**Hand-over after the visit: robot arm for machine tending**

The customer runs about forty machining and packing lines with its own staff and pays for every repair itself. It wants a six-axis collaborative robot arm that loads parts beside people, without a fence. Other operators have asked for the same, so plan for 300 arms a year.

**What it must do**
- Carry 12 kg, gripper included, at the tool face, at a reach of 1327 mm from the first axis. The cell layouts are drawn to that reach.
- Turn at 120°/s on the first three axes and 180°/s on the last three.
- Turn at least 300° each way on the first axis and the last two.
- Hold its load when power fails. A fitter must be able to free a joint by hand.
- Stop when it touches a person.

**Where it works**
- Indoors, in dust and coolant splash: IP54. Nothing loose outside that can snag.
- Two people lift it onto its stand: 50 kg at most.

**What it must fit**
- Stand: four M8 on a 170 mm circle, with two 6 mm dowels on the same circle, midway between screws.
- Tool face: ISO 9409-1-50-4-M6. Grippers plug into an 8-pin M8 socket at 24 V.
- The customer's control cabinet: 48 V DC, 25 A at most, 500 W in normal work, with a separate stop line. Its cable ends in a size 3A latched hood.

**Upkeep**
- The electronics of any joint, and whatever holds it without power, must be reachable with hand tools while the arm stays on its stand.
- Two fitters should change a failed joint at the line within a shift.
- The customer wants few different spares on the shelf.

**Cost**
- Works cost of about €12,000 an arm. Processes and suppliers are open.

## Design

## What the second axis has to hold

The worst case is the arm stretched out level. The payload alone puts 12 × 9.81 × 1.32 = 155 N m on J2. I estimate 140 to 165 N m more from the arm's own weight, so J2 holds 295 to 320 N m. At J3 the payload's lever is 0.726 m, which gives 85 N m before any own weight. At J4 it is 0.155 m: 18 N m, or about 22 with the wrist.

The loads fall into two groups, J1 to J3 and J4 to J6.

## Two joint sizes, stacked side by side

| Choice | Option | Result |
|---|---|---|
| Joint sizes | One size for all six | 6 × about 8.8 kg = 53 kg, over 50 before any link |
| | Small size from J3 on | 85 N m against a 70 N m peak: fails |
| | Six sizes | Six sets of spares |
| | **Three large, three small** | About 33 kg of joints, two sets of spares |
| Large gear ratio | 81:1 | 4 × 81 × 0.75 = 243 N m, too little |
| | **121:1** | 4 × 121 × 0.75 = 363 N m |
| Cables | Slip rings | Six more wearing units to buy |
| | **Through hollow joints, twisting** | Nothing outside; turns are limited |
| Shells | Milled from solid | A 12 kg block for each large housing |
| | Die-cast | Costly tools for 900 housings of a size a year |
| | **Sand-cast** | Cheap patterns; seats, seam and holes are machined |

Each joint is a barrel with its output below, a cap above and a side port. Output and port join the links before and after it. The upper arm is 595 mm between axes and the forearm 571.5. With the wrist's diagonal, √(115² + 103.5²) = 155, and a side step of 131.5, the reach is √(1321² + 131.5²) = 1327.5 mm.

## Torque, axis by axis

| | J1 to J3 | J4 to J6 |
|---|---|---|
| Motor | 4 N m, 48 V | 0.6 N m, 48 V |
| Strain wave reducer | Size 32, 121:1 | Size 17, 101:1 |
| Rated / peak at the joint | 281 / 459 N m | 45 / 70 N m |
| Worst static load | 295 to 320 N m (J2) | about 22 N m (J4) |
| Speed | 120°/s at 2420 rpm | 180°/s at 3030 rpm |

J2's load at full stretch is above the reducer's average rating and below its peak. The next reducer size does not fit a Ø149 housing. This stays open: the controller must keep each cycle's average under 281 N m, and the customer has yet to say how much work is done at full stretch. If that breaks the limit, J2 needs a larger reducer and housing.

Lifting 320 N m at 120°/s takes 320 × 2.09 / 0.75 = 890 W, or 19 A. The cabinet's 25 A covers it, but not every axis at full effort together.

The reducer's crossed-roller bearing carries the link. The motor's front plate registers in the reducer, and the motor casing floats 0.06 mm in the housing, so the gear, and not the housing, centres the motor.

## A brake that fits beside a hollow shaft

A solenoid, Ø16 in the large joints, drops a pin between the six teeth of a star on the motor shaft. A rigid star would pass the whole shock to the gear, so it slips between two linings. At a friction of 0.35 the large one slips at 2 × 205 N × 0.35 × 30.5 mm = 4.4 N m, or 530 N m at the joint. Friction from 0.28 to 0.42 gives 425 to 640 N m, above the load of 320. The small brake slips at 57 to 85 N m.

The price is a short drop. The motor may turn up to 60° before a tooth meets the pin. That is 0.5° at J2, or 11 mm at the tool.

## Links and the joints between them

- **Upper arm:** Ø112 with a 5 mm wall. J2's peak gives 459,000 / 43,000 mm³ = 11 MPa. In iron its tube would weigh 5.2 kg against 1.9 in aluminium.
- **Collars:** a link's collar sits over a spigot and is held by radial screws under a spring band, 32 M4 on large joints and 16 M3 on small ones. By estimate they hold 665 and 120 N m, against 545 and 85 in the hardest brake stop.
- **Elbow and forearm:** the elbow is a casting that bends from Ø149 to Ø90. The forearm is a plain tube that slides over its 90 mm neck. Eighteen cone-point screws wedge it against the shoulder with about 27 kN, which keeps the face shut to about 575 N m (27 kN × 42.8 mm / 2).
- **Wrist end:** J4 bolts to a flange welded inside the tube, so its screws are reached by a long driver from the elbow end.

## Materials and processes at 300 a year

| Pieces | Material | Process and what it asks |
|---|---|---|
| Base, housings, upper arm, elbow | A356 | Sand-cast, seats machined, painted; the base has 2° draft and no core |
| Forearm | 6061-T6 | Extruded tube, bored at the ends |
| Caps, casings, front plates, brake covers, flanges, heat blocks, port rings, bezel | 6061-T6 | Turned, then milled or drilled where needed |
| Output hubs | 7075-T6 | Turned, drilled |
| Motor shafts, cable tubes | 42CrMo4 | Turned, seal tracks hardened and ground |
| Brake hubs | C45 | Turned, seats ground |
| Brake stars | Wear steel, 450 HB | Laser-cut |
| Slip plates, harness clamps | Stainless 304 | Laser-cut; clamps bent once |
| Seam bands | Spring steel 301 | Laser-cut, rolled |
| Light ring, pause button | PC, acetal | Turned |
| Button gasket | Foam | Laser-cut |
| Drive, tool and light boards | FR4 | Etched, placed |

Reducers, motors, encoders, solenoids, bearings, seals and connectors are bought. The cost aim also rules out torque sensors in the joints; contact is sensed from motor current.

## One harness through six bores

Power wires and a control cable run from board to board. The wrist's bundle is 3.4 × 7 mm, 7.8 across its corners, in a Ø10 bore. A grommet in the board and a clamp under the output hub hold it, so it twists along the tube and not at a plug. The stop line alone feeds the brake solenoids and enables the gate supplies, so opening it drops every pin.

Lip seals close the turning seams; O-rings close the spigots and caps.

## Building and mending it

Motor and reducer go in at the housing's mouth, followed by the seam seal and the output hub with its cable tube. Brake cover, encoder and board go in from the cap end. J4 is then bolted into the forearm and the tool flange fitted to J6. After that all is joined from the base outward, and each harness section that enters by a side port is drawn up through that board's notch.

For service, three screws free a cap and expose the board and the brake pin's knob. At J6 the light ring comes off first, after two set screws. To change a joint, the bands come off and the radial screws come out. For J4 the forearm must also slide off the elbow, to reach the eight screws inside it.

## Check against the brief

- **12 kg at 1327 mm:** met against J2's peak torque, 320 N m against 459; the cycle average is open, as above. The output bearings' life under the arm's tilting load is to be tested.
- **Speed:** met, 120 and 180°/s, but not on every axis at full load together, as the supply ends at 25 A, and slower wherever people can reach.
- **300° each way on J1, J5 and J6:** met, 360°. There are no hard stops, so the encoder's turn counter protects the harness. Without power it keeps count only if the joint moves less than 90°; a way to check the harness's twist after a larger move by hand must be settled before release. The controller must keep the folded wrist off the arm.
- **Holds its load without power:** met, 425 N m against 320 with the lowest friction, and about 390 by estimate with worn linings. The tool can drop 11 mm from J2 alone before a tooth meets the pin, and more while the brake slips. How much more, and what that does to a hand below, has to be worked out.
- **Freed by hand:** met, but the cap must come off first. With the pin lifted or the brake taken apart on any joint from J2 to J5, what that joint holds up falls, so each arm needs a telescopic prop, which is not in the model yet. Before the cap comes off, its padded fork goes under whatever part beyond that joint reaches furthest out on the side that would fall; with the upper arm upright and the forearm out, a prop under the elbow would hold nothing. So placed, it bears no more than the weight beyond the joint, less than (41 + 12) × 9.81 = 520 N, and the prop is to be rated for 1000 N.
- **Stops on contact:** to be tested. At full stretch J2 alone moves the tool and its 12 kg at 2.09 × 1.32 = 2.8 m/s, and with J3 and J4 turning the same way it is 2.8 + 2.09 × 0.726 + 3.14 × 0.155 = 4.8 m/s, so wherever people can reach, the controller holds every point of arm and gripper to 0.25 m/s until contact measurements to ISO/TS 15066 set the final limit. At full stretch that is 0.25 / 1.32 = 0.19 rad/s, or 11°/s, from J2 alone. Cycles there will take longer; the customer must be asked whether its lines can take that.
- **IP54:** to be tested. Coolant can also swell the pause button's EPDM gasket and crack the polycarbonate light ring; both must be proved in the customer's coolant or change material.
- **50 kg:** met, 41 kg.
- **Stand, tool face, M8 socket, cabinet plug:** met: four 9 mm holes and two reamed 6 mm ones on 170 mm; four M6 on 50 mm; 8 pins at 24 V; size 3A with latch.
- **48 V, 25 A:** met if the controller plans each move within it. **500 W in normal work:** to be tested.
- **Board and brake reached on the stand:** met for the board, the brake's pin and its solenoid. To be tested for the linings: they lie under the encoder, whose two set screws could be reached through the side port only with the link there taken off. So each housing has an M10 key hole a quarter turn from its port, shut by a set screw in thread locker. The encoder's screws turn to face it as the joint turns. They lie 6 mm apart, 5.5 in a small joint, so with a key 1 mm thick they need 7 mm of its 8.5 mm bore. The widest piece above the linings, the drive board, is 122 mm across and passes a rim of 127, or 69 and 71 in a small joint. The linings thus come out at the cap's end with the link in place, once the power contacts of harness and motor are drawn from their plugs; that all then clears the harness has to be tried.
- **Joint changed in a shift:** to be tested; 32 screws a large collar is slow work.
- **Few spares:** met, two joint sizes. J3 differs by its grommet, harness sleeve and fuse, J4 by a longer dowel, and J6 by its cap and one more socket on its board.
- **€12,000:** not costed; prices of bought parts, castings and machining have to be added up first. Sand castings, shared joints, stock tube and current sensing serve it.

Three more weak spots remain. The forearm's shoulder has no real margin: it stays shut to about 575 N m against an estimated 560 in the hardest brake stop. The cone-point screws must clamp it harder; what the tube's threads and the cast neck can bear has to be worked out first. The wrist flange's weld sees an estimated stress range of 7 MPa, and its fatigue life is to be tested. The twisting harness is a wear part whose life must be tested.

## A tight shoulder

The harder clamping is not yet in the model that follows. It holds up the arm's release, as it keeps play out of the forearm.

design.py (build123d, millimetres) builds the pieces and their assembly, and ends with product, the parts list, where each made piece names the folder of its shop programs. Its other words: bodies: what moves as one, the first standing still; joins: how the copies of a body hold; joints: a tree, each at 0 in the pose drawn; stops: copies that meet at the end of a range; couples: gears, screws, belts and cables; followers: pushed along until they touch; cables: drawn only; order: each copy with the way it comes from, and how far; show: about six seconds of the product at work; stands: false if it is held, hung or bolted down; mounted: what a wall, door or bench holds; bends: pressed aside as the other moves; yearly: how many are made in a year; spec: the ratings, loads, sizes and flows of such a product; drives: what moves each axis; tools: tool points with their payload. Part 1 of 3:

FILE: design.py
"""Six-axis collaborative arm: 12 kg payload, 1327 mm reach, 41 kg.

Each joint is one module, in a large (J1 to J3) or a small size (J4 to J6). In a module's own frame z is its axis,
the cap is up, the output is down, and the side port points along +x at z = 0. Outlines of turned pieces are lists
of (radius, z), or (radius, z, corner radius).
"""
import math
from functools import cache
from types import SimpleNamespace

from build123d import *


# ---------------------------------------------------------------- axes
SHOULDER_HEIGHT = 142.5
UPPER_ARM = 595
FOREARM = 571.5
UPPER_LEAN = -31.2  # from upright, toward +x
FORE_LEAN = 38.5
WRIST_LEAN = 95.5
TOOL_DIP = 16.5
BASE_TURN = -113  # the way the connector points

# ---------------------------------------------------------------- fits
PILOT, SLIP, FLOAT = 0.01, 0.02, 0.06  # off the radius of a pilot that centres the gear, of other pilots, and of the motor casing, which the reducer centres
TIGHT, RACE_FIT = 0.02, 0.005  # on the radius of a pressed shaft, and of a ball bearing's seat
REAM_UNDER = 0.02  # off the diameter of the seats of a brake pin's bush and a cover's dowel, which only their press fit keeps in
SEAM_GAP = 0.5  # between the two sides of a turning seam
BOND, RACE_BOND = 0.025, 0.012  # glue line, and that of retaining compound at a bearing
LEAD = 0.5  # lead-in chamfer
RAMP, RAMP_BLEND = 15, 3  # the lead-in of a lip seal's track or a press seat, and the radius that blends it into a track
BAND, BAND_GRIP = 0.5, 0.02  # a seam band's thickness, and how much closer it is drawn than its seat
PORT_RING = 1.5  # the wall of the bright ring at each side port
PORT_WALL, PORT_WALL_ROUND = 4.5, 3  # the wall that carries a large housing's ledge across the side port
HEAD_SINK = 0.2  # countersunk heads lie this far under a band
WASHER = 0.5  # sealing washer under a cap screw
PITCH = {1.6: 0.35, 2: 0.4, 2.5: 0.45, 3: 0.5, 4: 0.7, 5: 0.8, 6: 1}
CLEAR = {2: 2.4, 2.5: 2.9, 3: 3.4, 4: 4.5, 5: 5.5, 8: 9}
HEAD = {2: (3.8, 1.5), 2.5: (4.5, 2), 3: (5.5, 2.5), 4: (7, 3), 5: (8.5, 4)}  # ISO 4762: head, key

# ---------------------------------------------------------------- the two module sizes
LARGE = SimpleNamespace(
    name="Large",
    r=74.5, mouth=-85.5, top=70.5, port=84, blend=6,
    barrel=[(74.5, -85.5), (74.6, -70), (75.3, -50), (76.6, -25), (77.6, 5), (77.2, 36), (76.2, 60), (75.1, 97.5)],
    crown=97.5, cap_round=7, dish_r=58, dish=2.5, cap_screw=(4, 12), cap_boss=4.5, cap_circle=67.5, cap_bore=7.5,
    ring_end=-96.5, ring=10.5, band=10, port_ring=6,
    # Spigots, and all that the shells hide
    spigot_r=65, spigot_play=0.04, spigot_bore=58, spigot=10.3, port_bore=58, ring_screw=(4, 16), ring_screws=32, dowel=(3, 10), dowel_circle=61.2, dowel_out=4.5, link_seal=(127, 1.5), seal_corner=1.8,
    mouth_r=71.5, mouth_deep=8, room_r=71, port_room=66, rim_r=63.5, rim=52, cap_room=70.3, roof=92.5, boss_r=5.5, cap_seal=(143, 1.5), seal_groove=(2, 1.15),
    gear_r=71, gear=-79, spline_r=55, pilot_r=44, pilot=3, race=-58, hat=-36, brim=4, register=2.5, seal_wide=8, cam_r=40, cam=-75, web=-66, coupling=-60,
    gear_screw=(5, 40), gear_circle=66, out_screw=(5, 16), out_circle=50, wave_screw=(4, 12), wave_circle=24.5,
    plate=-32, seat=-27, ledge=-10.5, case_r=60, nose_r=30, nose=-45, plate_pilot=3,
    stator_r=57.5, air_r=35, stack=(-19, 7), winding=6, slots=18, poles=20, rotor_bore=19,
    flange_r=29, flange=8, shaft_bore=14, shaft_end=35, tube_r=13, tube_bore=10.5,
    front_seal=(42, 50, 4), front_bearing=(40, 52, 7), front_at=-38, rear_bearing=(35, 47, 7), rear_at=14,
    tube_seal=(26, 34, 4), tube_bearing=(25, 32, 4), spring=1,
    floor=24, well_r=49.5, wall_r=56, cover_r=57.5, cover=40, skirt_r=33, post_circle=52.5, post=(3, 18), cover_dowel_d=3,
    disc_r=32.5, disc=25, star=28.5, star_thick=2, star_bore=28.5, root_r=33, tip_r=40.5, tooth=5,
    slip_screw=(3, 12), slip_circle=25, slip_spring=(63, 54, 3.2), spring_free=9.8, spring_strip=0.5, spring_turns=3, slip_thick=1.5, slip_force=205,
    hub_r=21, code_r=27, code_bore=20, code=44, code_thick=3, code_screws={"motor": (2, 6), "output": (2, 10)},
    pin_d=5, pin_circle=38.5, bush=(8, 12), stroke=3, coil_r=8, coil=24, knob=(12, 3), knob_room=6, lead_circle=45, lead_d=6, wire_d=2.5,
    board_r=61, board_hole=11, riser=(60.2, 63.4), risers=(-2.85, 2.85, 11), port_notch=(46, 19.5), loop=47,
    bus_plug=(34, 12.2, 13.5), bus_columns=(-2.85, 2.85), bus_rows=(3.9, 9.6), bus_mouth=12, port_plug=(47, 0, 0), port_signal=40, motor_plug=(34, 17.9, 13.5),
    bus_holes=[(-19.3, 0, 3), *[(x, y, 1.8) for x in (-26.6, -32.1) for y in (-2.85, 2.85)]],
    motor_holes=[(-19.3, -5.7, 3), (-19.3, 5.7, 3), *[(x, y, 1.8) for x in (-26.6, -32.1) for y in (-5.7, 0, 5.7)]],
    ratio=121, rated=281, peak=459, speed=120)  # the reducer's limits, on average over a cycle and at each start; the motor could hold 4 N m x 121 x 0.75 = 363

SMALL = SimpleNamespace(
    name="Small",
    r=45, mouth=-55, top=40.5, port=51.5, blend=4,
    barrel=[(45, -55), (45.1, -44), (45.7, -28), (46.6, 0), (46.4, 18), (45.9, 34), (45.1, 61)],
    crown=61, cap_round=5, dish_r=30.5, dish=2, cap_screw=(3, 8), cap_boss=2, cap_circle=38.5, cap_bore=6,
    ring_end=-63.5, ring=8, band=7.5, port_ring=2.5,
    # Spigots, and all that the shells hide
    spigot_r=39.5, spigot_play=0.03, spigot_bore=34.5, spigot=7.8, port_bore=31, ring_screw=(3, 10), ring_screws=16, dowel=(2, 8), dowel_circle=37, dowel_out=2.4, link_seal=(77, 1), seal_corner=1.15,
    mouth_r=42.5, mouth_deep=4.5, room_r=41.5, port_room=39.5, rim_r=35.5, rim=28, cap_room=41, roof=57, boss_r=4.5, cap_seal=(84, 1), seal_groove=(1.5, 0.75),
    gear_r=40, gear=-51, spline_r=30, pilot_r=23, pilot=2, race=-40, hat=-25, brim=3, register=2, seal_wide=6, cam_r=20.5, cam=-48.5, web=-44, coupling=-40,
    gear_screw=(3, 25), gear_circle=37, out_screw=(3, 10), out_circle=27, wave_screw=(2.5, 8), wave_circle=14,
    plate=-22.5, seat=-20, ledge=-10, case_r=33, nose_r=18.5, nose=-33.5, plate_pilot=2,
    stator_r=30, air_r=18.5, stack=(-15, -1), winding=4, slots=12, poles=14, rotor_bore=9.5,
    flange_r=17, flange=5, shaft_bore=7, shaft_end=17, tube_r=6.5, tube_bore=5,
    front_seal=(22, 30, 4), front_bearing=(20, 32, 7), front_at=-28, rear_bearing=(17, 26, 5), rear_at=4,
    tube_seal=(13, 19, 3), tube_bearing=(12, 18, 4), spring=0.8,
    floor=11, well_r=27.5, wall_r=32.75, cover_r=33, cover=20, skirt_r=18.3, post_circle=30, post=(2.5, 12), cover_dowel_d=2.5,
    disc_r=18, disc=11.5, star=13, star_thick=1.5, star_bore=15.5, root_r=18.5, tip_r=22.9, tooth=3,
    slip_screw=(2, 6), slip_circle=13.5, slip_spring=(35, 29.5, 1.5), spring_free=5.2, spring_strip=0.35, spring_turns=2, slip_thick=1, slip_force=60,
    hub_r=11, code_r=14, code_bore=10.5, code=23.5, code_thick=2.5, code_screws={"motor": (1.6, 3), "output": (1.6, 8)},
    pin_d=3, pin_circle=22.2, bush=(6, 8), stroke=2, coil_r=6, coil=18, knob=(8, 2), knob_room=4, lead_circle=25, lead_d=3, wire_d=1.6,
    board_r=34.5, board_hole=6.5, riser=(33.3, 36.9), risers=(1.6, 3.3, 5, 7), port_notch=(24.5, 15.5), loop=27,
    bus_plug=(19.8, 12.7, 8), bus_columns=(-3, 0, 3), bus_rows=(2.3, 5.3), bus_mouth=6.5, port_plug=(19.5, -3.2, 90), port_signal=14.5, motor_plug=(17, 12.7, 5.6),
    bus_holes=[(-11.7, 0, 3)], motor_holes=[(-11.65, 0, 3)],
    ratio=101, rated=45, peak=70, speed=180)  # rated: 0.6 N m x 101 x 0.75; the peak is the reducer's limit

SEAM_SLANT = 8  # the seam under a cap rises toward the port
DISH_SLOPE, DISH_COVE, DISH_BLEND = 30, 5, 8  # the side of a cap's dish, and its radii at floor and rim
CAP_CORNER, BAND_WRAP = 7.5, 359
GEAR_SCREWS, OUT_SCREWS, WAVE_SCREWS, STAR_TEETH = 12, 16, 4, 6
COVER_THICK, COVER_RECESS, BOARD_THICK, READER_THICK, READER_GAP = 3, 1.5, 1.6, 2, 0.5
POST_ANGLE, BRAKE_ANGLE, MOTOR_ANGLE, CODE_ANGLE, DOWEL_ANGLE = 60, 120, 225, 40, 90
FINE_SCREW = (2, 6)  # solenoids and encoder heads
HOLE_PLUG, HOLE_PITCH, HOLE_ANGLE = (10, 10), 1.5, 270  # the set screw that shuts a housing's key hole, and where the hole lies from the port
FOOT, PEG, PEG_SIDE = 2, 2, 4  # their feet, and the pegs that locate an encoder head
LINING, WEAR, PIN_PLAY = 0.5, 0.5, 0.015  # a brake lining, the room that the slip plate has to follow it, and the pin's play in its bush
HEAT_R, HEAT_CIRCLE, HEAT_ANGLE, HEAT_FLOOR, HEAT_SCREW = 11, 44.5, -38, 5, (3, 10)  # the block under a large drive board
HEAT_PAD, HEAT_GAP = 1, 0.75  # its pad, free and fitted
FUSE_AT, FUSE_HOLDER, FUSE_PINS, FUSE_BLADES = (-33.6, 11), (16, 6.7, 7.4), (9.92, 3.4), 8.2  # ISO 8820-3 type F
CONTROL_D = 2  # the cable with the CAN pair and the stop line
BUNDLE_WIDE, WIRE_GAP = 7, 0.1  # the harness lies in two layers, with the control cable at their side
CLAMP_THICK, CLAMP_WIDE, CLAMP_LONG, CLAMP_HIGH, CLAMP_CORNER = 1.5, 13, 20, 13, 1.5  # the harness clamp under each output hub
CLAMP_SCREW, CLAMP_HOLES, CLAMP_NOTCH = (2, 5), (16.5, 3.25), 3
SLEEVE, SLEEVE_CORNER, SLEEVE_LONG, TIE, TIE_AT = (7.2, 10), 2, 10, (2.5, 1), 8  # its rubber sleeve as squeezed, and its cable tie
GH_LONG, GH_HIGH, GH_PITCH, SIGNAL_D = 7, 4.3, 1.25, 1.5  # JST GH plugs and their leads

for s in (LARGE, SMALL):
    s.band_r = s.r - BAND
    s.ring_top = s.ring_end + s.ring
    s.dowel_in = s.dowel[1] - s.dowel_out
    s.cover_dowel = (s.cover_dowel_d, s.dowel[1])
    s.flange_out = s.gear_r - 0.25
    s.deck = s.cover + COVER_THICK
    s.code_top = s.code + s.code_thick
    s.reader = s.code_top + READER_GAP
    s.tube_end = s.reader + READER_THICK + READER_GAP + s.code_thick
    s.board = s.deck + s.post[1]
    s.board_top = s.board + BOARD_THICK
    s.rear_top = s.rear_at + s.rear_bearing[2]
    s.cap_r, s.skirt = s.barrel[-1][0], s.barrel[-2]
    s.seal_r = sum(s.cap_seal) / 2
    s.star_top = s.star + s.star_thick
    s.slip_seat = s.star_top + LINING
    s.spring_seat = s.slip_seat + s.slip_thick
    s.spring_top = s.spring_seat + s.slip_spring[2]
    s.bundle = (2 * (s.wire_d + WIRE_GAP), BUNDLE_WIDE)
    s.guide = s.deck - s.bush[1]
    s.foot_circle = s.skirt_r + 3
    s.coil_feet = s.coil_r + 2.5

# ---------------------------------------------------------------- links
BASE_R, BASE_TOP = 94, SHOULDER_HEIGHT + LARGE.ring_end
SKIRT = [(BASE_R, 0), (93.7, 9.5, 16), (75, 31.5, 22), (LARGE.r, BASE_TOP)]
FOOT_ROUND, SEAM_EDGE = 3, 0.8
BASE_EDGE = [(BASE_R - FOOT_ROUND - 1, 0), (BASE_R, 0, FOOT_ROUND), (BASE_R, FOOT_ROUND + 0.5), (BASE_R + 10, FOOT_ROUND + 0.5)]  # the turned edge of the foot, which also ends the pads
BASE_FLOOR, BOLT_CIRCLE, BOLT_FLOOR = 6, 85, 11  # four M8 on a 170 circle
POCKET = [(68, 14), (97, 42)]  # one side wall of a bolt pocket
PAD_WIDE, PAD_HIGH, PAD_CORNER, SOCKET_HEIGHT = 46, 37, 3, 19
NOTCH, PIN_HOLE = (8, 10), 6
DRAFT, CAST_ROUND, SOFT_EDGE = 2, 2, 1

ARM_LONG, ARM_R, ARM_WALL = UPPER_ARM - 2 * LARGE.port, 56, 5
ARM_FLAT = (156, 1, 45)  # length, depth and run-out radius of the flat
ELBOW_REACH, ELBOW_STEP = 91, 67.5
# The bend is drawn between five guide ovals: how far each has turned (cosine and sine, the middle three pushed outward), its half width and its wall
ELBOW_OVALS = [(1, 0, 74.5, 16.5), (1, 0.41, 74.5, 2), (0.78, 0.78, 70, 7), (0.41, 1, 45, 3), (0, 1, 45, 10.5)]
NECK_RIM = 3
NECK_LONG, NECK_LAND, NECK_STEP = 90, 20, 0.25  # the neck's two sliding seats (H7/f7); the step is on the radius
NECK_SCREWS, NECK_DOWEL, NECK_PIN_SINK, KEYWAY = 18, (3, 6), 0.7, (3.05, 2)
NECK_SCREW, NECK_TIP = (6, 8), 1.5  # ISO 4027, and the flat at the end of its 90 degree point
NECK_SINK, NECK_DRAW = (2.5, 8.8), 0.4  # each point's countersink in the neck (hole, mouth), and how much nearer the shoulder it lies than the screw
NECK_SEAL, NECK_CORNER = (79, 1), 1.35  # an O-ring in the chamfer of each of the tube's mouths
WRIST_GAP = 0.1  # J4 seats on the flange in the tube, and not on the tube's end
WRIST_SEAT, WRIST_BORE, WRIST_THICK, WRIST_CIRCLE, WRIST_SCREWS, WRIST_SCREW = 39.25, 28, 8, 35, 8, (4, 16)
WRIST_DOWEL, WELD_DEEP, WELD_BEVEL = (2, 12), 4, 50
FORE_LONG, FORE_BORE = FOREARM - ELBOW_REACH - SMALL.port - WRIST_GAP, 39
FORE_FLAT = (146, 1.15, 22)

# Tool face: ISO 9409-1-50-4-M6
TOOL_FACE, TOOL_BOSS, TOOL_BOSS_R, TOOL_RECESS, TOOL_RECESS_R, TOOL_CIRCLE, TOOL_PIN = -103.5, 6.5, 31.5, 6, 15.75, 25, 6
TOOL_FLOOR, KEY_HEIGHT, KEY_ANGLE, KEY_SEAT, IO_SEAT, KEY_LONG = -88, -79, 30, 44, 42, 13
TOOL_BOARD_R, TOOL_BOARD_FLAT, TOOL_POST_CIRCLE, TOOL_POST = 32, 21, 20, (2.5, 5)
TOOL_BUS_MOUTH, TOOL_LOOP = 9.5, (17, -21)  # the tool board's bus plug, and the far corner of the harness's service loop, on its inside

LENS_SEAT, BEZEL_R, BUTTON_R = 58, 32, 23.5
LENS_FOOT, LENS_SPIGOT, LENS_SEAL, LENS_GROOVE, BEZEL_SEAT = 51.5, 42.25, (82, 1.5), (55.3, 57.3), 59
LENS_LOCK, LENS_SCREW, PRY = 53.5, (2, 4), (6, 0.8, 2)  # the height of two set screws, and two pry notches (wide, high, deep)
LAMP_BOARD_R, LAMP_BOARD, LAMP_CIRCLE, LAMP_ROOM, LAMP_SCREW = 39, 53.5, 36, 1.2, (2, 6)
SWITCH_HIGH, SWITCH_GAP, SWITCH_TRAVEL, BUTTON_STOP = 2.5, 0.15, 0.2, 0.85
LEDGE_R, LEDGE, BRIM, GASKET, GASKET_WIDE = 20.5, 55.8, 57.3, 2, 2  # the foam gasket is squeezed 25% between ledge and brim


# ================================================================ helpers
def polar(r, angle, z=0):
    return Vector(r * math.cos(math.radians(angle)), r * math.sin(math.radians(angle)), z)


def circle_of(count, r, z, start=0, down=False):
    """Places on a bolt circle. Their z points out of the work, as a screw's does."""
    return [Pos(polar(r, start + 360 * k / count, z)) * Rot(180 * down, 0, 0) for k in range(count)]


def radial(r, z, angle):
    return Rot(0, 0, angle) * Pos(r, 0, z) * Rot(0, 90, 0)


def spokes(count, r, z):
    return [radial(r, z, 360 * (k + 0.5) / count) for k in range(count)]


def path(points):
    """An outline with its corners rounded: (radius, z, arc), where arc leads to that point and is positive to the left."""
    out = [(*points[0][:2], 0)]
    for before, corner, after in zip(points, points[1:], points[2:]):
        if len(corner) == 2:
            out.append((*corner, 0))
            continue
        at = Vector(corner[:2])
        a, b = (at - Vector(before[:2])).normalized(), (Vector(after[:2]) - at).normalized()
        turn = math.atan2(a.cross(b).Z, a.dot(b))
        back = corner[2] * math.tan(abs(turn) / 2)
        out += [(*tuple(at - a * back)[:2], 0), (*tuple(at + b * back)[:2], math.copysign(corner[2], turn))]
    return [*out, (*points[-1][:2], 0)]


def section(outside, inside=()):
    """The half section between two outlines, both given from below upward."""
    points = path([*outside, *inside[::-1], outside[0]])
    with BuildSketch(Plane.XZ) as sketch:
        with BuildLine():
            for a, b in zip(points, points[1:]):
                if math.dist(a[:2], b[:2]) > 1e-6:
                    RadiusArc(a[:2], b[:2], -b[2]) if b[2] else Line(a[:2], b[:2])
        make_face()
    return sketch.sketch


def sleeve(outer, inner, z0, z1, edge=0.0):
    """The half section of a plain ring, with its edges broken."""
    side = lambda r, e: [(r + e, z0), (r, z0 + edge), (r, z1 - edge), (r + e, z1)]
    return section(side(outer, -edge), side(inner, edge if inner else 0))


def spigot(s, z, long):
    """The outline of a spigot (H7/f7) that stands on a shoulder at z. Its chamfer leads it in, and squeezes a greased O-ring into the collar's corner.
    It runs on almost to the collar's floor, so that its front edge passes inside the ring and only the cone touches the rubber."""
    r = s.spigot_r - s.spigot_play
    return [(r, z), (r, z + long - s.seal_corner), (r - s.seal_corner, z + long)]


def ramp(rise):
    """The length of a lead-in that rises so far."""
    return rise / math.tan(math.radians(RAMP))


def holes(places, d, depth, **more):
    """One kind of hole at several places. more: through, tap, thread, pitch, ream, sink (countersink), flat (bottom)."""
    return [SimpleNamespace(**{**dict(places=places, d=d, depth=depth, through=False, tap=0, ream=False, sink=0, flat=False), **more})]


def tapped(places, m, thread, through=False, pitch=None):
    pitch = pitch or PITCH[m]
    return holes(places, round(m - pitch, 2 if m < 4 else 1), thread + 2 * pitch * (not through), tap=m, thread=thread, pitch=pitch, through=through)


def drill(kinds):
    """Cuts the holes from the part that is being built."""
    for h in kinds:
        r, over = h.d / 2, 0.05
        wall = [(h.tap / 2, -h.thread), (h.tap / 2, over)] if h.tap else [(r, r - h.sink / 2), (h.sink / 2 + over, over)] if h.sink else [(r, over)]
        point = 0 if h.through or h.flat else 0.3 * h.d
        foot = [] if h.tap and h.through else [(r, -h.depth), (r, -h.thread)] if h.tap else [(r, -h.depth)]
        bit = Solid.revolve(section([(0, -h.depth - point), *foot, *wall, (0, over)]).face(), 360, Axis.Z)
        add([place * bit for place in h.places], mode=Mode.SUBTRACT)


def turned(outside, inside, kinds=()):
    """A piece that is only turned and drilled."""
    with BuildPart() as part:
        revolve(section(outside, inside), Axis.Z)
        drill(kinds)
    return part.part


def spigot_holes(s, frame, bore=None):
    """Threads and dowel hole of a spigot whose shoulder lies at the frame's origin."""
    threads = [frame * p for p in spokes(s.ring_screws, s.spigot_r, s.ring / 2)]
    pin = holes([frame * Pos(s.dowel_circle, 0, s.spigot)], s.dowel[0], s.dowel_in + 0.6, ream=True)
    return tapped(threads, s.ring_screw[0], s.spigot_r - (bore or s.spigot_bore) + 1, through=True) + pin


def collar_screws(s, frame, count=None):
    """Where the heads of a collar's radial screws lie; the frame's origin is the edge of its band."""
    # They are tightened while the collar is pressed on its shoulder. Friction on the bare faces holds a large collar to 665 N m of bending and a small one to 120;
    # the hardest brake stop puts 545 and 85 on them
    return [frame * p for p in spokes(count or s.ring_screws, s.band_r - HEAD_SINK, s.ring / 2)]


def collar_holes(s, frame):
    m = s.ring_screw[0]
    places = [p * Pos(0, 0, HEAD_SINK) for p in collar_screws(s, frame)]
    return holes(places, CLEAR[m], s.band_r - s.spigot_r + 1, through=True, sink=round(2.24 * m + 2 * HEAD_SINK, 2))


# ================================================================ module: shells
def port_frame(s):
    return Location(Plane((s.port, 0, 0), x_dir=(0, 0, 1), z_dir=(1, 0, 0)))


@cache
def housing_skin(name):
    """Barrel and side port, blended."""
    s = {"Large": LARGE, "Small": SMALL}[name]
    with BuildPart() as skin:
        with BuildSketch(Plane.XZ.rotated((0, 0, 180))):
            with BuildLine():
                Spline(s.barrel)
                Polyline(s.barrel[-1], (0, s.crown), (0, s.mouth), s.barrel[0])
            make_face()
        revolve(axis=Axis.Z)
        with BuildSketch(Plane.YZ):
            Circle(s.r)
        extrude(amount=s.port)
        fillet(skin.edges().filter_by(GeomType.BSPLINE).filter_by(lambda e: e.center().X > 0), s.blend)
    return skin.part


def port_end(s):
    """The turned end of the side port, in its own frame: the port ring's seat, the shoulder and the spigot."""
    seat = s.r - PORT_RING
    return [(s.r + s.blend, -s.port_ring), (seat, -s.port_ring), (seat, -0.3), (seat - 0.3, 0), *spigot(s, 0, s.spigot)]


def port_ring_sides(s):
    """It ends short of the shoulder, on which the next link bears."""
    low, high, bore = -s.port_ring, -0.1, s.r - PORT_RING + BOND
    return [(s.r, low), (s.r, high - 0.2), (s.r - 0.2, high)], [(bore, low), (bore, high)]


def housing_bore(s):
    """The machined way in for the motor, the reducer and the seam seal."""
    step = s.mouth + s.mouth_deep
    shoulder = [(r, step) for r in sorted({s.mouth_r, s.gear_r + LEAD}, reverse=True)]
    return [(s.mouth_r + LEAD, s.mouth), (s.mouth_r, s.mouth + 2 * LEAD), *shoulder, (s.gear_r, step + LEAD), (s.gear_r, s.seat),
            (s.case_r + LEAD, s.seat), (s.case_r, s.seat + LEAD), (s.case_r, s.ledge)]


def seam_frame(s):
    return Pos(0, 0, s.top) * Rot(0, -SEAM_SLANT, 0)


def seam_side(s, way, shift=0.0):
    """All that lies above (way 1) or below (-1) the seam."""
    return seam_frame(s) * Pos(-2 * s.r, -2 * s.r, shift - s.r * (way < 0)) * Solid.make_box(4 * s.r, 4 * s.r, s.r)


def cap_places(s, lift):
    """The three cap screws, each so far above the seam."""
    return [Pos(0, 0, p.position.X * math.tan(math.radians(SEAM_SLANT))) * p for p in circle_of(3, s.cap_circle, s.top + lift)]


def housing_room(s, stock=0.0, past=0.0):
    """The cored inside: the barrel's room with its ledge and rim, and the way through the port, which in a large housing opens only above the ledge."""
    slope = s.room_r - s.rim_r
    barrel = [(s.gear_r - stock, s.mouth - past), (s.gear_r - stock, s.seat - stock, stock), (s.case_r - stock, s.seat - stock), (s.case_r - stock, s.ledge),
              (s.room_r, s.ledge, 2), (s.room_r, s.rim - slope, 3), (s.rim_r, s.rim), (s.rim_r, s.crown + past)]
    barrel = [p if p[-1] or len(p) == 2 else p[:2] for p in barrel]
    neck = s.port_room - s.port_bore
    way = [(s.port_room, -s.port), (s.port_room, -2 - neck, 3), (s.port_bore, -2), (s.port_bore, s.spigot + past)]
    with BuildPart() as room:
        add(port_frame(s) * Solid.revolve(section(way, [(0, -s.port), (0, s.spigot + past)]).face(), 360, Axis.Z))
        ledge = [(s.gear_r - 0.3, s.seat - stock), (s.gear_r - 0.3, s.seat), (s.room_r + 1, s.seat), (s.room_r + 1, s.ledge)]
        revolve(section(ledge, [(0, s.seat - stock), (0, s.ledge)]) if stock else sleeve(s.room_r + 1, 0, s.seat, s.ledge), Axis.Z, mode=Mode.SUBTRACT)
        revolve(sleeve(s.port + s.spigot, 0, max(s.rim, s.spigot_bore + 1), s.crown), Axis.Z, mode=Mode.SUBTRACT)
        revolve(section(barrel, [(0, s.mouth - past), (0, s.crown + past)]), Axis.Z)
        if s is LARGE:
            wall = s.gear_r + PORT_WALL
            revolve(section([(wall, s.mouth - past), (wall, s.ledge)], barrel[:4]), Axis.Z, mode=Mode.SUBTRACT)
            fillet(room.edges().filter_by(lambda e: all(abs(math.hypot(p.X, p.Y) - wall) < 0.01 for p in (e @ 0, e @ 0.5))), PORT_WALL_ROUND)
    return room.part


def case_dowel(s):
    return Pos(polar(s.gear_circle, 180, s.seat)) * Rot(180, 0, 0)


def gear_places(s, z, down=True):
    return circle_of(GEAR_SCREWS, s.gear_circle, z, 180 / GEAR_SCREWS, down)


def wrist_places(z):
    """The axial screws that hold J4 in the forearm; they lie between the spigot's radial threads and its dowel."""
    return circle_of(WRIST_SCREWS, WRIST_CIRCLE, z, 180 / WRIST_SCREWS)


def key_hole(s, off):
    """Through it a key reaches the set screws of both code rings while a link is on the side port. off is counted outward from about the barrel's skin."""
    return radial(s.skirt[0] + off, (s.code + s.tube_end) / 2, HOLE_ANGLE)


def housing_holes(s):
    m, long = s.gear_screw
    axial = tapped([port_frame(s) * p for p in wrist_places(s.spigot)], WRIST_SCREW[0], WRIST_SCREW[1] - WRIST_THICK + 1.5 * PITCH[WRIST_SCREW[0]])
    return (tapped(gear_places(s, s.seat), m, s.race + long - s.seat + 1.5 * PITCH[m])
            + holes([case_dowel(s)], s.dowel[0], s.dowel_in + 0.6, ream=True)
            + tapped([key_hole(s, 1)], HOLE_PLUG[0], s.skirt[0] - s.rim_r + 2, through=True, pitch=HOLE_PITCH)
            + tapped(cap_places(s, 0.4), s.cap_screw[0], s.cap_screw[1] - s.cap_boss - WASHER + 1.5)
            + spigot_holes(s, port_frame(s), bore=s.port_bore) + axial * (s is SMALL))


def housing(s):
    with BuildPart() as part:
        add(housing_skin(s.name))
        add(seam_side(s, 1), mode=Mode.SUBTRACT)
        wide, deep = s.seal_groove
        add(seam_frame(s) * Solid.revolve(sleeve(s.seal_r + wide / 2, s.seal_r - wide / 2, -deep, 1).face(), 360, Axis.Z), mode=Mode.SUBTRACT)
        add(port_frame(s) * Pos(0, 0, -s.port_ring) * Solid.make_cylinder(s.r + s.blend, s.port_ring + 1), mode=Mode.SUBTRACT)
        add(port_frame(s) * turned(port_end(s)[1:], [(0, -s.port_ring), (0, s.spigot)]))
        add(housing_room(s), mode=Mode.SUBTRACT)
        revolve(section(housing_bore(s), [(0, s.mouth), (0, s.ledge)]), Axis.Z, mode=Mode.SUBTRACT)
        drill(housing_holes(s))
    return part.part


def cap_skirt(s, z):
    """A point on the slight cone that carries the barrel's line on."""
    (r0, z0), r1 = s.skirt, s.cap_r
    return (r0 + (r1 - r0) * (z - z0) / (s.crown - z0), z)


def cap_foot(s):
    return math.floor(s.top - s.skirt[0] * math.tan(math.radians(SEAM_SLANT)) - 0.5)


def cap_outside(s):
    return [cap_skirt(s, cap_foot(s)), (s.cap_r, s.crown, s.cap_round), (s.cap_r - s.cap_round - 1, s.crown)]


def cap_dish(s):
    """From the middle of its floor out to the rim, into which it blends."""
    floor, edge = s.crown - s.dish, s.dish_r + s.dish / math.tan(math.radians(DISH_SLOPE))
    return [(0, floor), (s.dish_r, floor, DISH_COVE), (edge, s.crown, DISH_BLEND), (s.cap_r, s.crown)]


def cap_pocket(s):
    """The room in a cap, which leaves three screw bosses."""
    with BuildSketch() as pocket:
        Circle(s.cap_room)
        with PolarLocations(s.cap_circle, 3):
            Circle(s.boss_r, mode=Mode.SUBTRACT)
        fillet(pocket.vertices().filter_by(lambda v: abs(math.hypot(v.X, v.Y) - s.cap_room) < 0.01), CAP_CORNER)
    return pocket.sketch


def cap_holes(s, top):
    kinds = []
    for seat in cap_places(s, s.cap_boss):
        depth = top - seat.position.Z
        place = [seat * Pos(0, 0, depth)]
        kinds += holes(place, s.cap_bore, depth, flat=True) + holes(place, CLEAR[s.cap_screw[0]], depth + s.cap_boss + 1, through=True)
    return kinds


def cap(s):
    with BuildPart() as part:
        revolve(section(cap_outside(s), [(0, cap_foot(s)), (0, s.crown)]), Axis.Z)
        extrude(Pos(0, 0, s.roof) * cap_pocket(s), s.roof - cap_foot(s), dir=(0, 0, -1), mode=Mode.SUBTRACT)
        add(seam_side(s, -1), mode=Mode.SUBTRACT)
        revolve(section(cap_dish(s), [(0, s.crown + 1), (s.cap_r, s.crown + 1)]), Axis.Z, mode=Mode.SUBTRACT)
        drill(cap_holes(s, s.crown))
    return part.part


def band(s):
    """A strip rolled to an open ring, which springs shut over a collar's screws."""
    with BuildPart() as part:
        revolve(sleeve(s.r - BAND_GRIP, s.band_r - BAND_GRIP, -s.band / 2, s.band / 2), Axis.Z, BAND_WRAP)
    return part.part


# ================================================================ module: output
def hub_outside(s):
    step, pilot = s.mouth_r - SEAM_GAP, s.pilot_r - PILOT
    return [(s.band_r, s.ring_end), (s.band_r, s.ring_top), (step, s.ring_top), (step, s.gear - 0.3), (step - 0.3, s.gear),
            (pilot, s.gear), (pilot, s.gear + s.pilot - LEAD), (pilot - LEAD, s.gear + s.pilot)]


def hub_inside(s):
    """The cable tube stops with its lead-in on the cone at the top."""
    r, top = s.tube_bearing[0] / 2, s.gear + s.pilot
    return [(s.spigot_r + LEAD, s.ring_end), (s.spigot_r, s.ring_end + LEAD), (s.spigot_r, s.ring_top), (r, s.ring_top), (r, top - ramp(s.tube_r - r)), (s.tube_r, top)]


def out_places(s, z):
    return circle_of(OUT_SCREWS, s.out_circle, z, 180 / OUT_SCREWS, down=True)


def hub_face(s):
    """The hub's underside, with z into the next link."""
    return Pos(0, 0, s.ring_top) * Rot(180, 0, 0)


def clamp_places(z):
    return [Pos(CLAMP_HOLES[0], side * CLAMP_HOLES[1], z) for side in (1, -1)]


def hub_holes(s):
    """The holes for dowel and harness clamp are blind: over the one lies the weather side of the seam seal, over the others the reducer's grease."""
    m, long = CLAMP_SCREW
    return (holes(out_places(s, s.ring_top), CLEAR[s.out_screw[0]], s.gear - s.ring_top, through=True)
            + holes([hub_face(s) * Pos(s.dowel_circle, 0)], s.dowel[0] + 0.1, s.dowel_out + 0.3)
            + tapped([hub_face(s) * place for place in clamp_places(0)], m, long - CLAMP_THICK + 1.5 * PITCH[m]))


def output_hub(s):
    return turned(hub_outside(s), hub_inside(s), hub_holes(s) + collar_holes(s, Pos(0, 0, s.ring_end)))


def tube_outside(s, stock=0.0):
    """The foot is set into the hub with slow retaining compound, which cures in line while the top stands in its bearing; hub and tube go in and come out as one.
    The seal's track has a blended lead-in at each end (ISO 6194-1), as it goes through the lip unseen, in and out with its hub.
    The upper one stands clear of the bearing, so that the reducer's height tolerance loads nothing. stock lies on what is ground."""
    end, edge, track = s.tube_bearing[0] / 2 + min(stock, 0.2), 0.3 + min(stock, 0.2), s.tube_r + stock
    foot, seat = end - BOND, end + RACE_FIT
    low, high = s.gear + s.pilot, s.code_top - s.tube_bearing[2] - 1.5
    toe = low - ramp(s.tube_r - s.tube_bearing[0] / 2 + BOND)
    return [(foot - edge, s.ring_top), (foot, s.ring_top + edge), (foot, toe), (track, toe + ramp(track - foot), RAMP_BLEND), (track, high - ramp(track - seat), RAMP_BLEND), (seat, high),
            (seat, s.tube_end - edge), (seat - edge, s.tube_end)]


def tube_inside(s):
    return [(s.tube_bore + 0.4, s.ring_top), (s.tube_bore, s.ring_top + 1), (s.tube_bore, s.tube_end - 1), (s.tube_bore + 0.4, s.tube_end)]


def cable_tube(s):
    return turned(tube_outside(s), tube_inside(s))


CLAMP_WAIST = SLEEVE[1] - 2 * SLEEVE_CORNER


def make_harness_clamp():
    """The harness is tied to its tongue, so that it twists between here and the drive board's grommet, and not at a plug. Two notches keep the tie on."""
    face, t = SLEEVE[0] / 2, CLAMP_THICK
    with BuildPart() as part:
        extrude(section([(CLAMP_LONG, 0), (face, 0, 2 * t), (face, CLAMP_HIGH)], [(CLAMP_LONG, t), (face + t, t, t), (face + t, CLAMP_HIGH)]), CLAMP_WIDE / 2, both=True)
        fillet(part.edges().filter_by(Axis.Z).group_by(Axis.X)[-1] + part.edges().filter_by(Axis.X).group_by(Axis.Z)[-1], CLAMP_CORNER)
        with BuildSketch(Plane.YZ):
            with Locations((0, TIE_AT)):
                with GridLocations(CLAMP_WAIST + CLAMP_WIDE, 0, 2, 1):
                    RectangleRounded(CLAMP_WIDE, CLAMP_NOTCH, 0.25)
        extrude(amount=face + t, mode=Mode.SUBTRACT)
        drill(holes(clamp_places(t), CLEAR[CLAMP_SCREW[0]], t, through=True))
    return part.part


# ================================================================ module: motor
def race_r(bearing):
    """The outside of a ball bearing's inner ring."""
    return bearing[0] / 2 + 0.16 * (bearing[1] - bearing[0])


def casing_outside(s):
    pilot = s.case_r - FLOAT
    return [(s.flange_out, s.plate), (s.flange_out, s.seat), (pilot, s.seat), (pilot, s.ledge), (s.case_r - 0.25, s.ledge + 1), (s.case_r - 0.25, s.rear_at + 2),
            (s.wall_r, s.rear_at + 2 + s.case_r - 0.25 - s.wall_r), (s.wall_r, s.cover - LEAD), (s.wall_r - LEAD, s.cover)]


def casing_bore(s):
    """The rear bearing slides in its seat until the wave spring has set the preload, and is bonded there."""
    seat, lip = s.rear_bearing[1] / 2 + RACE_BOND, s.rear_bearing[1] / 2 - 2
    return [(s.stator_r + LEAD, s.plate), (s.stator_r, s.plate + LEAD), (s.stator_r, s.stack[1]), (s.stator_r - 1, s.stack[1]), (s.stator_r - 1, s.rear_at),
            (seat + LEAD, s.rear_at), (seat, s.rear_at + LEAD), (seat, s.rear_top + s.spring), (lip, s.rear_top + s.spring), (lip, s.floor)]


def casing_well(s):
    return [(s.well_r, s.floor), (s.well_r, s.cover - 0.3), (s.well_r + 0.3, s.cover)]


def post_places(s, z):
    return circle_of(3, s.post_circle, z, POST_ANGLE)


def casing_front_holes(s):
    flange = s.seat - s.plate
    return (holes(gear_places(s, s.plate), CLEAR[s.gear_screw[0]], flange, through=True)
            + holes([case_dowel(s) * Pos(0, 0, flange)], s.dowel[0] + 0.1, flange, through=True)
            + holes(circle_of(1, s.lead_circle, s.rear_at, MOTOR_ANGLE, down=True), s.lead_d + 0.5, s.floor - s.rear_at, through=True))


def cover_dowel(s, z):
    return circle_of(1, s.post_circle, z, DOWEL_ANGLE)


def casing_rear_holes(s):
    return tapped(post_places(s, s.cover), s.post[0], 2 * s.post[0] + 1) + holes(cover_dowel(s, s.cover), s.cover_dowel_d - REAM_UNDER, s.dowel_in + 0.6, ream=True)


def motor_casing(s):
    return turned(casing_outside(s), casing_bore(s) + casing_well(s), casing_front_holes(s) + casing_rear_holes(s))


def plate_outside(s, stock=0.0):
    """Its register enters the flexspline's brim, and so centres the motor on the reducer: the wave generator runs within 0.015 of the gear's axis."""
    pilot, top, register, foot = s.stator_r - PILOT, s.plate + s.plate_pilot, s.spline_r - PILOT + stock, s.hat - s.register
    return [(s.nose_r - LEAD, s.nose), (s.nose_r, s.nose + LEAD), (s.nose_r, foot), (register - 0.3 - stock, foot), (register, foot + 0.3 + stock), (register, s.hat),
            (s.flange_out, s.hat), (s.flange_out, s.plate), (pilot, s.plate), (pilot, top - LEAD), (pilot - LEAD, top)]


def plate_inside(s):
    track, seal, seat, top = s.front_seal[0] / 2 + 1, s.front_seal[1] / 2, s.front_bearing[1] / 2 - RACE_FIT, s.plate + s.plate_pilot
    floor = s.front_at - s.front_seal[2] - 0.3
    return [(track, s.nose), (track, floor), (seal, floor), (seal, s.front_at), (seat, s.front_at), (seat, top - LEAD), (seat + LEAD, top)]


def plate_holes(s):
    return holes(gear_places(s, s.plate, down=False), CLEAR[s.gear_screw[0]], s.plate - s.hat, through=True)


def front_plate(s):
    return turned(plate_outside(s), plate_inside(s), plate_holes(s))


def shaft_outside(s, stock=0.0):
    """stock lies on the nose, the seal's track and the two journals, which are ground."""
    track, front, rear = (r + stock for r in (s.front_seal[0] / 2, s.front_bearing[0] / 2 + RACE_FIT, s.rear_bearing[0] / 2 + RACE_FIT))
    nose, rotor, back, bearing_top = track - RACE_FIT, s.rotor_bore - BOND, s.coupling + s.flange, s.front_at + s.front_bearing[2]
    return [(nose - 0.3, s.web), (nose, s.web + 0.3), (nose, s.coupling), (s.flange_r, s.coupling), (s.flange_r, back), (track, back),
            (track, s.front_at - LEAD), (track - 0.3, s.front_at), (front, s.front_at), (front, bearing_top - LEAD), (front - 0.3, bearing_top), (rotor, bearing_top),
            (rotor, s.rear_at), (rear, s.rear_at), (rear, s.shaft_end - LEAD), (rear - 0.3, s.shaft_end)]


def shaft_inside(s):
    seal, floor = s.tube_seal[1] / 2, s.web + s.tube_seal[2] + LEAD
    return [(seal + 0.3, s.web), (seal, s.web + LEAD), (seal, floor), (s.shaft_bore, floor), (s.shaft_bore, s.shaft_end)]


def wave_places(s, z):
    return circle_of(WAVE_SCREWS, s.wave_circle, z, down=True)


def shaft_holes(s):
    return tapped(wave_places(s, s.coupling), s.wave_screw[0], s.flange, through=True)


def motor_shaft(s):
    return turned(shaft_outside(s), shaft_inside(s), shaft_holes(s))


# ================================================================ module: brake and board
def brake_hub_outside(s):
    neck, face, boss, code = race_r(s.rear_bearing), s.star - LINING, s.slip_seat - WEAR, s.code_bore - PILOT
    return [(neck, s.rear_top), (neck, s.disc), (s.disc_r, s.disc), (s.disc_r, face), (s.star_bore - 0.15, face), (s.star_bore - 0.15, boss), (s.hub_r, boss),
            (s.hub_r, s.code), (code, s.code), (code, s.code_top - 0.3), (code - 0.3, s.code_top)]


def brake_hub_inside(s, stock=0.0):
    """stock lies in both seats, which are ground. The shaft's seat is 0.04 tight, and holds ten times the slip torque."""
    fit, seat, floor = s.rear_bearing[0] / 2 + RACE_FIT - TIGHT - stock, s.tube_bearing[1] / 2 - RACE_FIT - stock, s.code_top - s.tube_bearing[2]
    return [(fit + 0.3, s.rear_top), (fit, s.rear_top + 0.3), (fit, s.shaft_end + LEAD), (seat + stock - 1, s.shaft_end + LEAD), (seat + stock - 1, floor), (seat, floor), (seat, s.code_top - 0.3), (seat + 0.3, s.code_top)]


def slip_places(s, z):
    return circle_of(3, s.slip_circle, z)


def brake_hub_holes(s):
    return tapped(slip_places(s, s.slip_seat - WEAR), s.slip_screw[0], s.slip_seat - WEAR - s.disc, through=True)


def brake_hub(s):
    return turned(brake_hub_outside(s), brake_hub_inside(s), brake_hub_holes(s))


def brake_star(s):
    """The pin drops between its teeth. Its two linings slip at 4.4 (large) or 0.7 N m, as the three screws over the spring are set on a torque gauge. With friction
    from 0.28 to 0.42 that is 425 to 640 or 57 to 85 N m at the joint: over the load (320, 30), and under what the reducer bears for a moment (890, 143).
    The spring is set 6.6 or 3.7 short of its free length, so that with all the wear used up the brake still holds 390 or 49 N m."""
    with BuildPart() as part:
        with BuildSketch():
            with PolarLocations(s.root_r, STAR_TEETH, 180 / STAR_TEETH):
                Rectangle(4 * (s.tip_r - s.root_r), s.tooth)
            Circle(s.tip_r, mode=Mode.INTERSECT)
            Circle(s.root_r)
            Circle(s.star_bore, mode=Mode.SUBTRACT)
        extrude(amount=s.star_thick)
    return part.part


def slip_plate(s):
    """One lies under the spring and presses on the upper lining; it slides on the three screws, which turn it with the hub. A second lies between the spring and their heads."""
    with BuildPart() as part:
        with BuildSketch():
            Circle(s.disc_r)
            Circle(s.hub_r + 0.2, mode=Mode.SUBTRACT)
            with Locations(slip_places(s, 0)):
                Circle(CLEAR[s.slip_screw[0]] / 2, mode=Mode.SUBTRACT)
        extrude(amount=s.slip_thick)
    return part.part


def coil_frame(s, z):
    return Rot(0, 0, BRAKE_ANGLE) * Pos(s.pin_circle, 0, z)


def fine_places(s, z):
    """Two screws for the solenoid and two for the encoder's head."""
    return [coil_frame(s, z) * Pos(0, side * s.coil_feet, 0) for side in (1, -1)] + circle_of(2, s.foot_circle, z)

def peg_places(s, z):
    return [place * Rot(0, 0, 180 * k) * Pos(0, PEG_SIDE) for k, place in enumerate(circle_of(2, s.foot_circle, z))]


def heat_place(z):
    return Pos(polar(HEAT_CIRCLE, HEAT_ANGLE, z))


def cover_outside(s):
    pilot = s.well_r - SLIP
    return [(pilot - LEAD, s.guide), (pilot, s.guide + LEAD), (pilot, s.cover), (s.cover_r, s.cover), (s.cover_r, s.deck)]


def cover_inside(s):
    roof = s.cover + COVER_RECESS
    return [(s.skirt_r, s.guide), (s.skirt_r, roof), (s.hub_r + LEAD, roof), (s.hub_r + LEAD, s.deck)]


def cover_holes(s):
    thick, fine = s.deck - s.guide, FINE_SCREW[1] - FOOT + 1.5 * PITCH[FINE_SCREW[0]]
    block = tapped([heat_place(s.deck)], HEAT_SCREW[0], HEAT_SCREW[1] - HEAT_FLOOR + 1)
    return (holes([coil_frame(s, s.deck)], s.bush[0] - REAM_UNDER, thick, through=True, ream=True) + holes(circle_of(1, s.lead_circle, s.deck, MOTOR_ANGLE), s.lead_d + 1, thick, through=True)
            + holes(post_places(s, s.deck), CLEAR[s.post[0]], COVER_THICK, through=True) + holes(cover_dowel(s, s.deck), s.cover_dowel_d + 0.02, COVER_THICK, through=True, ream=True)
            + holes(peg_places(s, s.deck), PEG, 2 * PEG, ream=True) + tapped(fine_places(s, s.deck), FINE_SCREW[0], fine) + block * (s is LARGE))


def brake_cover(s):
    """Piloted and dowelled in the casing. Its skirt carries the pin's bush down to the star, so that the solenoid takes no side load; it also keeps the brake's dust off the encoder.
    Should a pin drop at full speed, a tooth gives first, at 2.7 (large) or 1.1 kN, while the hardened pin bears 330 or 520 MPa."""
    return turned(cover_outside(s), cover_inside(s), cover_holes(s))


HEAT_HIGH = LARGE.post[1] - HEAT_GAP
HEAT_OUTSIDE = [(HEAT_R, 0), (HEAT_R, HEAT_HIGH - 0.3), (HEAT_R - 0.3, HEAT_HIGH)]
HEAT_INSIDE = [(CLEAR[HEAT_SCREW[0]] / 2, 0), (CLEAR[HEAT_SCREW[0]] / 2, HEAT_FLOOR), (3, HEAT_FLOOR), (3, HEAT_HIGH)]


def make_large_heat_block():
    """Leads the power stage's 6 W from the board's ground planes, by a gap pad, into the cover and the casing: about 2 K/W."""
    return turned(HEAT_OUTSIDE, HEAT_INSIDE)


def plugs(s):
    """Each plug on a drive board: the middle of its mouth, with x the way its cable leaves. Each has room in front to be drawn out."""
    at = lambda point, angle: Pos(point.X, point.Y, 0) * Rot(0, 0, angle)
    return {"bore": at(Vector(-s.bus_mouth, 0), 0),
            "port": at(Vector(s.port_plug[:2]), s.port_plug[2]),
            "bore control": at(Vector(1, s.bus_mouth + 1.5), -90),
            "port control": at(Vector(s.port_signal, s.risers[-1]), 0),
            "motor": at(polar(s.lead_circle, MOTOR_ANGLE) + Vector(3.2 * s.lead_d, 0), 180),
            "brake": at(polar(s.pin_circle, BRAKE_ANGLE) + Vector(s.coil_r + 6, 0), 180),
            "encoder": at(polar(s.loop - 0.5, CODE_ANGLE), CODE_ANGLE),
            "lamp": at(Vector(1, 27.5), 180)}


def socket_holes(place, sizes):
    """Cuts the holes for a socket's pegs and heavy pins from the sketch that is being built."""
    add([place * Pos(x, y) * Face(Wire.make_circle(d / 2)) for x, y, d in sizes], mode=Mode.SUBTRACT)


def drive_board(s):
    """With a hole for the harness's grommet, and notches for the port's harness, solenoid, motor lead and encoder lead.
    Between its floor and the housing's rim, the port's notch passes the harness with its plugs on: 12.5 x 10.8 (large) or 7.7 x 11.3 over the bus plug's latch."""
    floor, across = s.port_notch
    with BuildPart() as part:
        with BuildSketch():
            Circle(s.board_r)
            Circle(s.board_hole, mode=Mode.SUBTRACT)
            with Locations((floor, (s.risers[0] + s.risers[-1]) / 2)):
                RectangleRounded(s.board_r, across, 2, align=(Align.MIN, Align.CENTER), mode=Mode.SUBTRACT)
            for angle, start, wide in ((BRAKE_ANGLE, s.pin_circle - s.coil_r - 1, 2 * s.coil_r + 2), (CODE_ANGLE, s.loop + 1.5, 5)):
                with Locations(Rot(0, 0, angle) * Pos(start, 0)):
                    RectangleRounded(s.board_r, wide, min(wide / 2 - 0.5, 2 + 4 * (angle == BRAKE_ANGLE)), align=(Align.MIN, Align.CENTER), mode=Mode.SUBTRACT)
            with Locations(Pos(polar(s.lead_circle, MOTOR_ANGLE) + Vector(2.4 * s.lead_d, 0))):
                RectangleRounded(s.board_r, s.lead_d + 2, 2, align=(Align.MAX, Align.CENTER), mode=Mode.SUBTRACT)
            with Locations(post_places(s, 0)):
                Circle(s.post[0] / 2 + 0.1, mode=Mode.SUBTRACT)
            for name, sizes in (("bore", s.bus_holes), ("port", s.bus_holes), ("motor", s.motor_holes)):
                socket_holes(plugs(s)[name], sizes)
            if s is LARGE:
                with Locations(FUSE_AT):
                    with GridLocations(*FUSE_PINS, 2, 2):
                        Circle(0.89, mode=Mode.SUBTRACT)
        extrude(amount=BOARD_THICK)
    return part.part


def make_large_housing(): return housing(LARGE)
def make_small_housing(): return housing(SMALL)
def make_large_port_ring(): return turned(*port_ring_sides(LARGE))
def make_small_port_ring(): return turned(*port_ring_sides(SMALL))
def make_large_cap(): return cap(LARGE)
def make_small_cap(): return cap(SMALL)
def make_large_band(): return band(LARGE)
def make_small_band(): return band(SMALL)
def make_large_output_hub(): return output_hub(LARGE)
def make_small_output_hub(): return output_hub(SMALL)
def make_large_cable_tube(): return cable_tube(LARGE)
def make_small_cable_tube(): return cable_tube(SMALL)
def make_large_motor_casing(): return motor_casing(LARGE)
def make_small_motor_casing(): return motor_casing(SMALL)
def make_large_front_plate(): return front_plate(LARGE)
def make_small_front_plate(): return front_plate(SMALL)
def make_large_motor_shaft(): return motor_shaft(LARGE)
def make_small_motor_shaft(): return motor_shaft(SMALL)
def make_large_brake_hub(): return brake_hub(LARGE)
def make_small_brake_hub(): return brake_hub(SMALL)
def make_large_brake_star(): return brake_star(LARGE)
def make_small_brake_star(): return brake_star(SMALL)
def make_large_slip_plate(): return slip_plate(LARGE)
def make_small_slip_plate(): return slip_plate(SMALL)
def make_large_brake_cover(): return brake_cover(LARGE)
def make_small_brake_cover(): return brake_cover(SMALL)
def make_large_drive_board(): return drive_board(LARGE)
def make_small_drive_board(): return drive_board(SMALL)


# ================================================================ base
def drafted(outline, z0, z1, grow):
    """A prism whose walls lean out (grow 1) or in (-1) by the draft."""
    return Solid.extrude_taper(Pos(0, 0, z0) * Face(Wire.make_polygon(outline)), (0, 0, z1 - z0), -grow * DRAFT)


def off_floor(edges):
    return edges.filter_by(lambda edge: edge.center().Z > LEAD)


def base_body(stock=0.0):
    """Skirt, column and pads as cast, blended into each other; stock lies on the connector's pad."""
    lean = BASE_TOP * math.tan(math.radians(DRAFT))
    (x0, y0), (x1, y1) = POCKET
    inner, outer = BOLT_CIRCLE - NOTCH[0] / 2, BOLT_CIRCLE + NOTCH[0] / 2
    column = Solid.make_cone(LARGE.r + lean + 0.2, LARGE.r + 0.2, BASE_TOP)
    rounded = lambda room: room.fillet(CAST_ROUND, room.edges().filter_by(lambda edge: edge.center().Z < BASE_TOP - 1))
    with BuildPart() as body:
        revolve(section(SKIRT, [(0, 0), (0, BASE_TOP)]), Axis.Z)
        front, back, side = BASE_R + 2 + stock, -BASE_R - 0.5, PAD_WIDE / 2 + 1
        pads = drafted([(back, -side), (front, -side), (front, side), (back, side)], 0, PAD_HIGH, -1)
        add(pads.fillet(PAD_CORNER, pads.edges().group_by(Axis.Z)[-1].filter_by(Axis.X)))
        fillet(off_floor(body.edges(Select.NEW)), CAST_ROUND)
        fillet(off_floor(body.faces().sort_by(Axis.X)[0].edges()), SOFT_EDGE)
        with PolarLocations(0, 4, 45):
            add(rounded((drafted([(x0, -y0), (x1, -y1), (x1, y1), (x0, y0)], BOLT_FLOOR, BASE_TOP, 1) - column).solid()), mode=Mode.SUBTRACT)
        fillet(body.edges(Select.NEW).filter_by(lambda edge: math.hypot(edge.center().X, edge.center().Y) > LARGE.r + 2.5), SOFT_EDGE)
        with PolarLocations(0, 2, 90):
            add(rounded(drafted([(inner, -NOTCH[1] / 2), (outer, -NOTCH[1] / 2), (outer, NOTCH[1] / 2), (inner, NOTCH[1] / 2)], BOLT_FLOOR - 1, BASE_TOP, 1)), mode=Mode.SUBTRACT)
        fillet(body.edges(Select.NEW), SOFT_EDGE)
    return body.part


def base_well(top):
    """The cast hollow that the harness lies in."""
    r = lambda z: LARGE.spigot_bore - (BASE_TOP + LARGE.spigot - z) * math.tan(math.radians(DRAFT))
    return section([(0, BASE_FLOOR), (r(BASE_FLOOR), BASE_FLOOR, 6), (r(top), top), (0, top)])


PAD_FACE = BASE_R + 0.5
BASE_HEAD = [(LARGE.r + 1, BASE_TOP - SEAM_EDGE - 1), (LARGE.r - SEAM_EDGE, BASE_TOP), *spigot(LARGE, BASE_TOP, LARGE.spigot)]
SOCKET_PLACE = radial(PAD_FACE, SOCKET_HEIGHT, 0)


def base_foot_holes():
    return holes(circle_of(4, BOLT_CIRCLE, 0, 45, down=True), CLEAR[8], BOLT_FLOOR, through=True) + holes(circle_of(2, BOLT_CIRCLE, 0, 90, down=True), PIN_HOLE, BOLT_FLOOR - 1, through=True, ream=True)


def base_socket_hole():
    return holes([SOCKET_PLACE], 18.5, PAD_FACE - 48, through=True) + tapped([SOCKET_PLACE], 20, 13, through=True, pitch=1.5)


def make_base():
    with BuildPart() as part:
        add(base_body())
        with Locations((PAD_FACE, 0, 0)):
            Box(10, 2 * PAD_WIDE, 2 * BASE_TOP, align=(Align.MIN, Align.CENTER, Align.CENTER), mode=Mode.SUBTRACT)
        chamfer(off_floor(part.faces().sort_by(Axis.X)[-1].edges()), SOFT_EDGE)
        revolve(section(BASE_HEAD[:2], [(LARGE.r + 1, BASE_TOP)]), Axis.Z, mode=Mode.SUBTRACT)
        revolve(section(BASE_HEAD[2:], [(0, BASE_TOP), (0, BASE_TOP + LARGE.spigot)]), Axis.Z)
        revolve(base_well(BASE_TOP + LARGE.spigot), Axis.Z, mode=Mode.SUBTRACT)
        revolve(section(BASE_EDGE, [(BASE_EDGE[0][0], -1), (BASE_EDGE[-1][0], -1)]), Axis.Z, mode=Mode.SUBTRACT)
        drill(base_foot_holes() + base_socket_hole() + spigot_holes(LARGE, Pos(0, 0, BASE_TOP)))
    return part.part


# ================================================================ upper arm, elbow, forearm
def both_ends(half, long):
    return half + [(p[0], long - p[1], *p[2:]) for p in half[::-1]]


def far_end(long):
    return Pos(0, 0, long) * Rot(180, 0, 0)


def flat_cut(r, long, flat):
    """The shallow flat along a tube, on its +x side, with both ends run out."""
    length, depth, run_out = flat
    with BuildPart() as cut:
        with BuildSketch(Plane.XZ):
            with Locations((r - depth + run_out, long / 2)):
                SlotCenterToCenter(length, 2 * run_out, rotation=90)
        extrude(amount=r / 2, both=True)
    return cut.part


ARM_OUTSIDE = [(LARGE.band_r, 0), (LARGE.band_r, LARGE.ring), (LARGE.r, LARGE.ring), (LARGE.r, 15.5, 11), (ARM_R, 35.5, 18)]
ARM_SOCKET = [(LARGE.spigot_r + LEAD, 0), (LARGE.spigot_r, LEAD), (LARGE.spigot_r, LARGE.ring)]
ARM_ROOM = [(LARGE.spigot_bore, LARGE.ring), (LARGE.spigot_bore, 22, 5), (ARM_R - ARM_WALL, 34, 10)]
ARM_ENDS = [Location(), far_end(ARM_LONG)]


def arm_holes():
    dowels = [end * Pos(LARGE.dowel_circle, 0, LARGE.ring) * Rot(180, 0, 0) for end in ARM_ENDS]
    return [h for end in ARM_ENDS for h in collar_holes(LARGE, end)] + holes(dowels, LARGE.dowel[0] + 0.1, LARGE.dowel_out + 0.5)


def make_upper_arm():
    with BuildPart() as part:
        revolve(section(both_ends(ARM_OUTSIDE, ARM_LONG), both_ends(ARM_SOCKET + ARM_ROOM, ARM_LONG)), Axis.Z)
        add(flat_cut(ARM_R, ARM_LONG, ARM_FLAT), mode=Mode.SUBTRACT)
        drill(arm_holes())
    return part.part


NECK_FRAME = Location(Plane((ELBOW_REACH, 0, -ELBOW_STEP), x_dir=(0, 0, -1), z_dir=(1, 0, 0)))
NECK_ROW = NECK_RIM + SMALL.ring / 2
NECK_PIN = radial(SMALL.band_r, NECK_ROW, 0)
NECK_SCREW_TOP = SMALL.spigot_r - NECK_SINK[1] / 2 + NECK_DRAW + NECK_TIP / 2 + NECK_SCREW[1]  # with its point on the far flank of the countersink
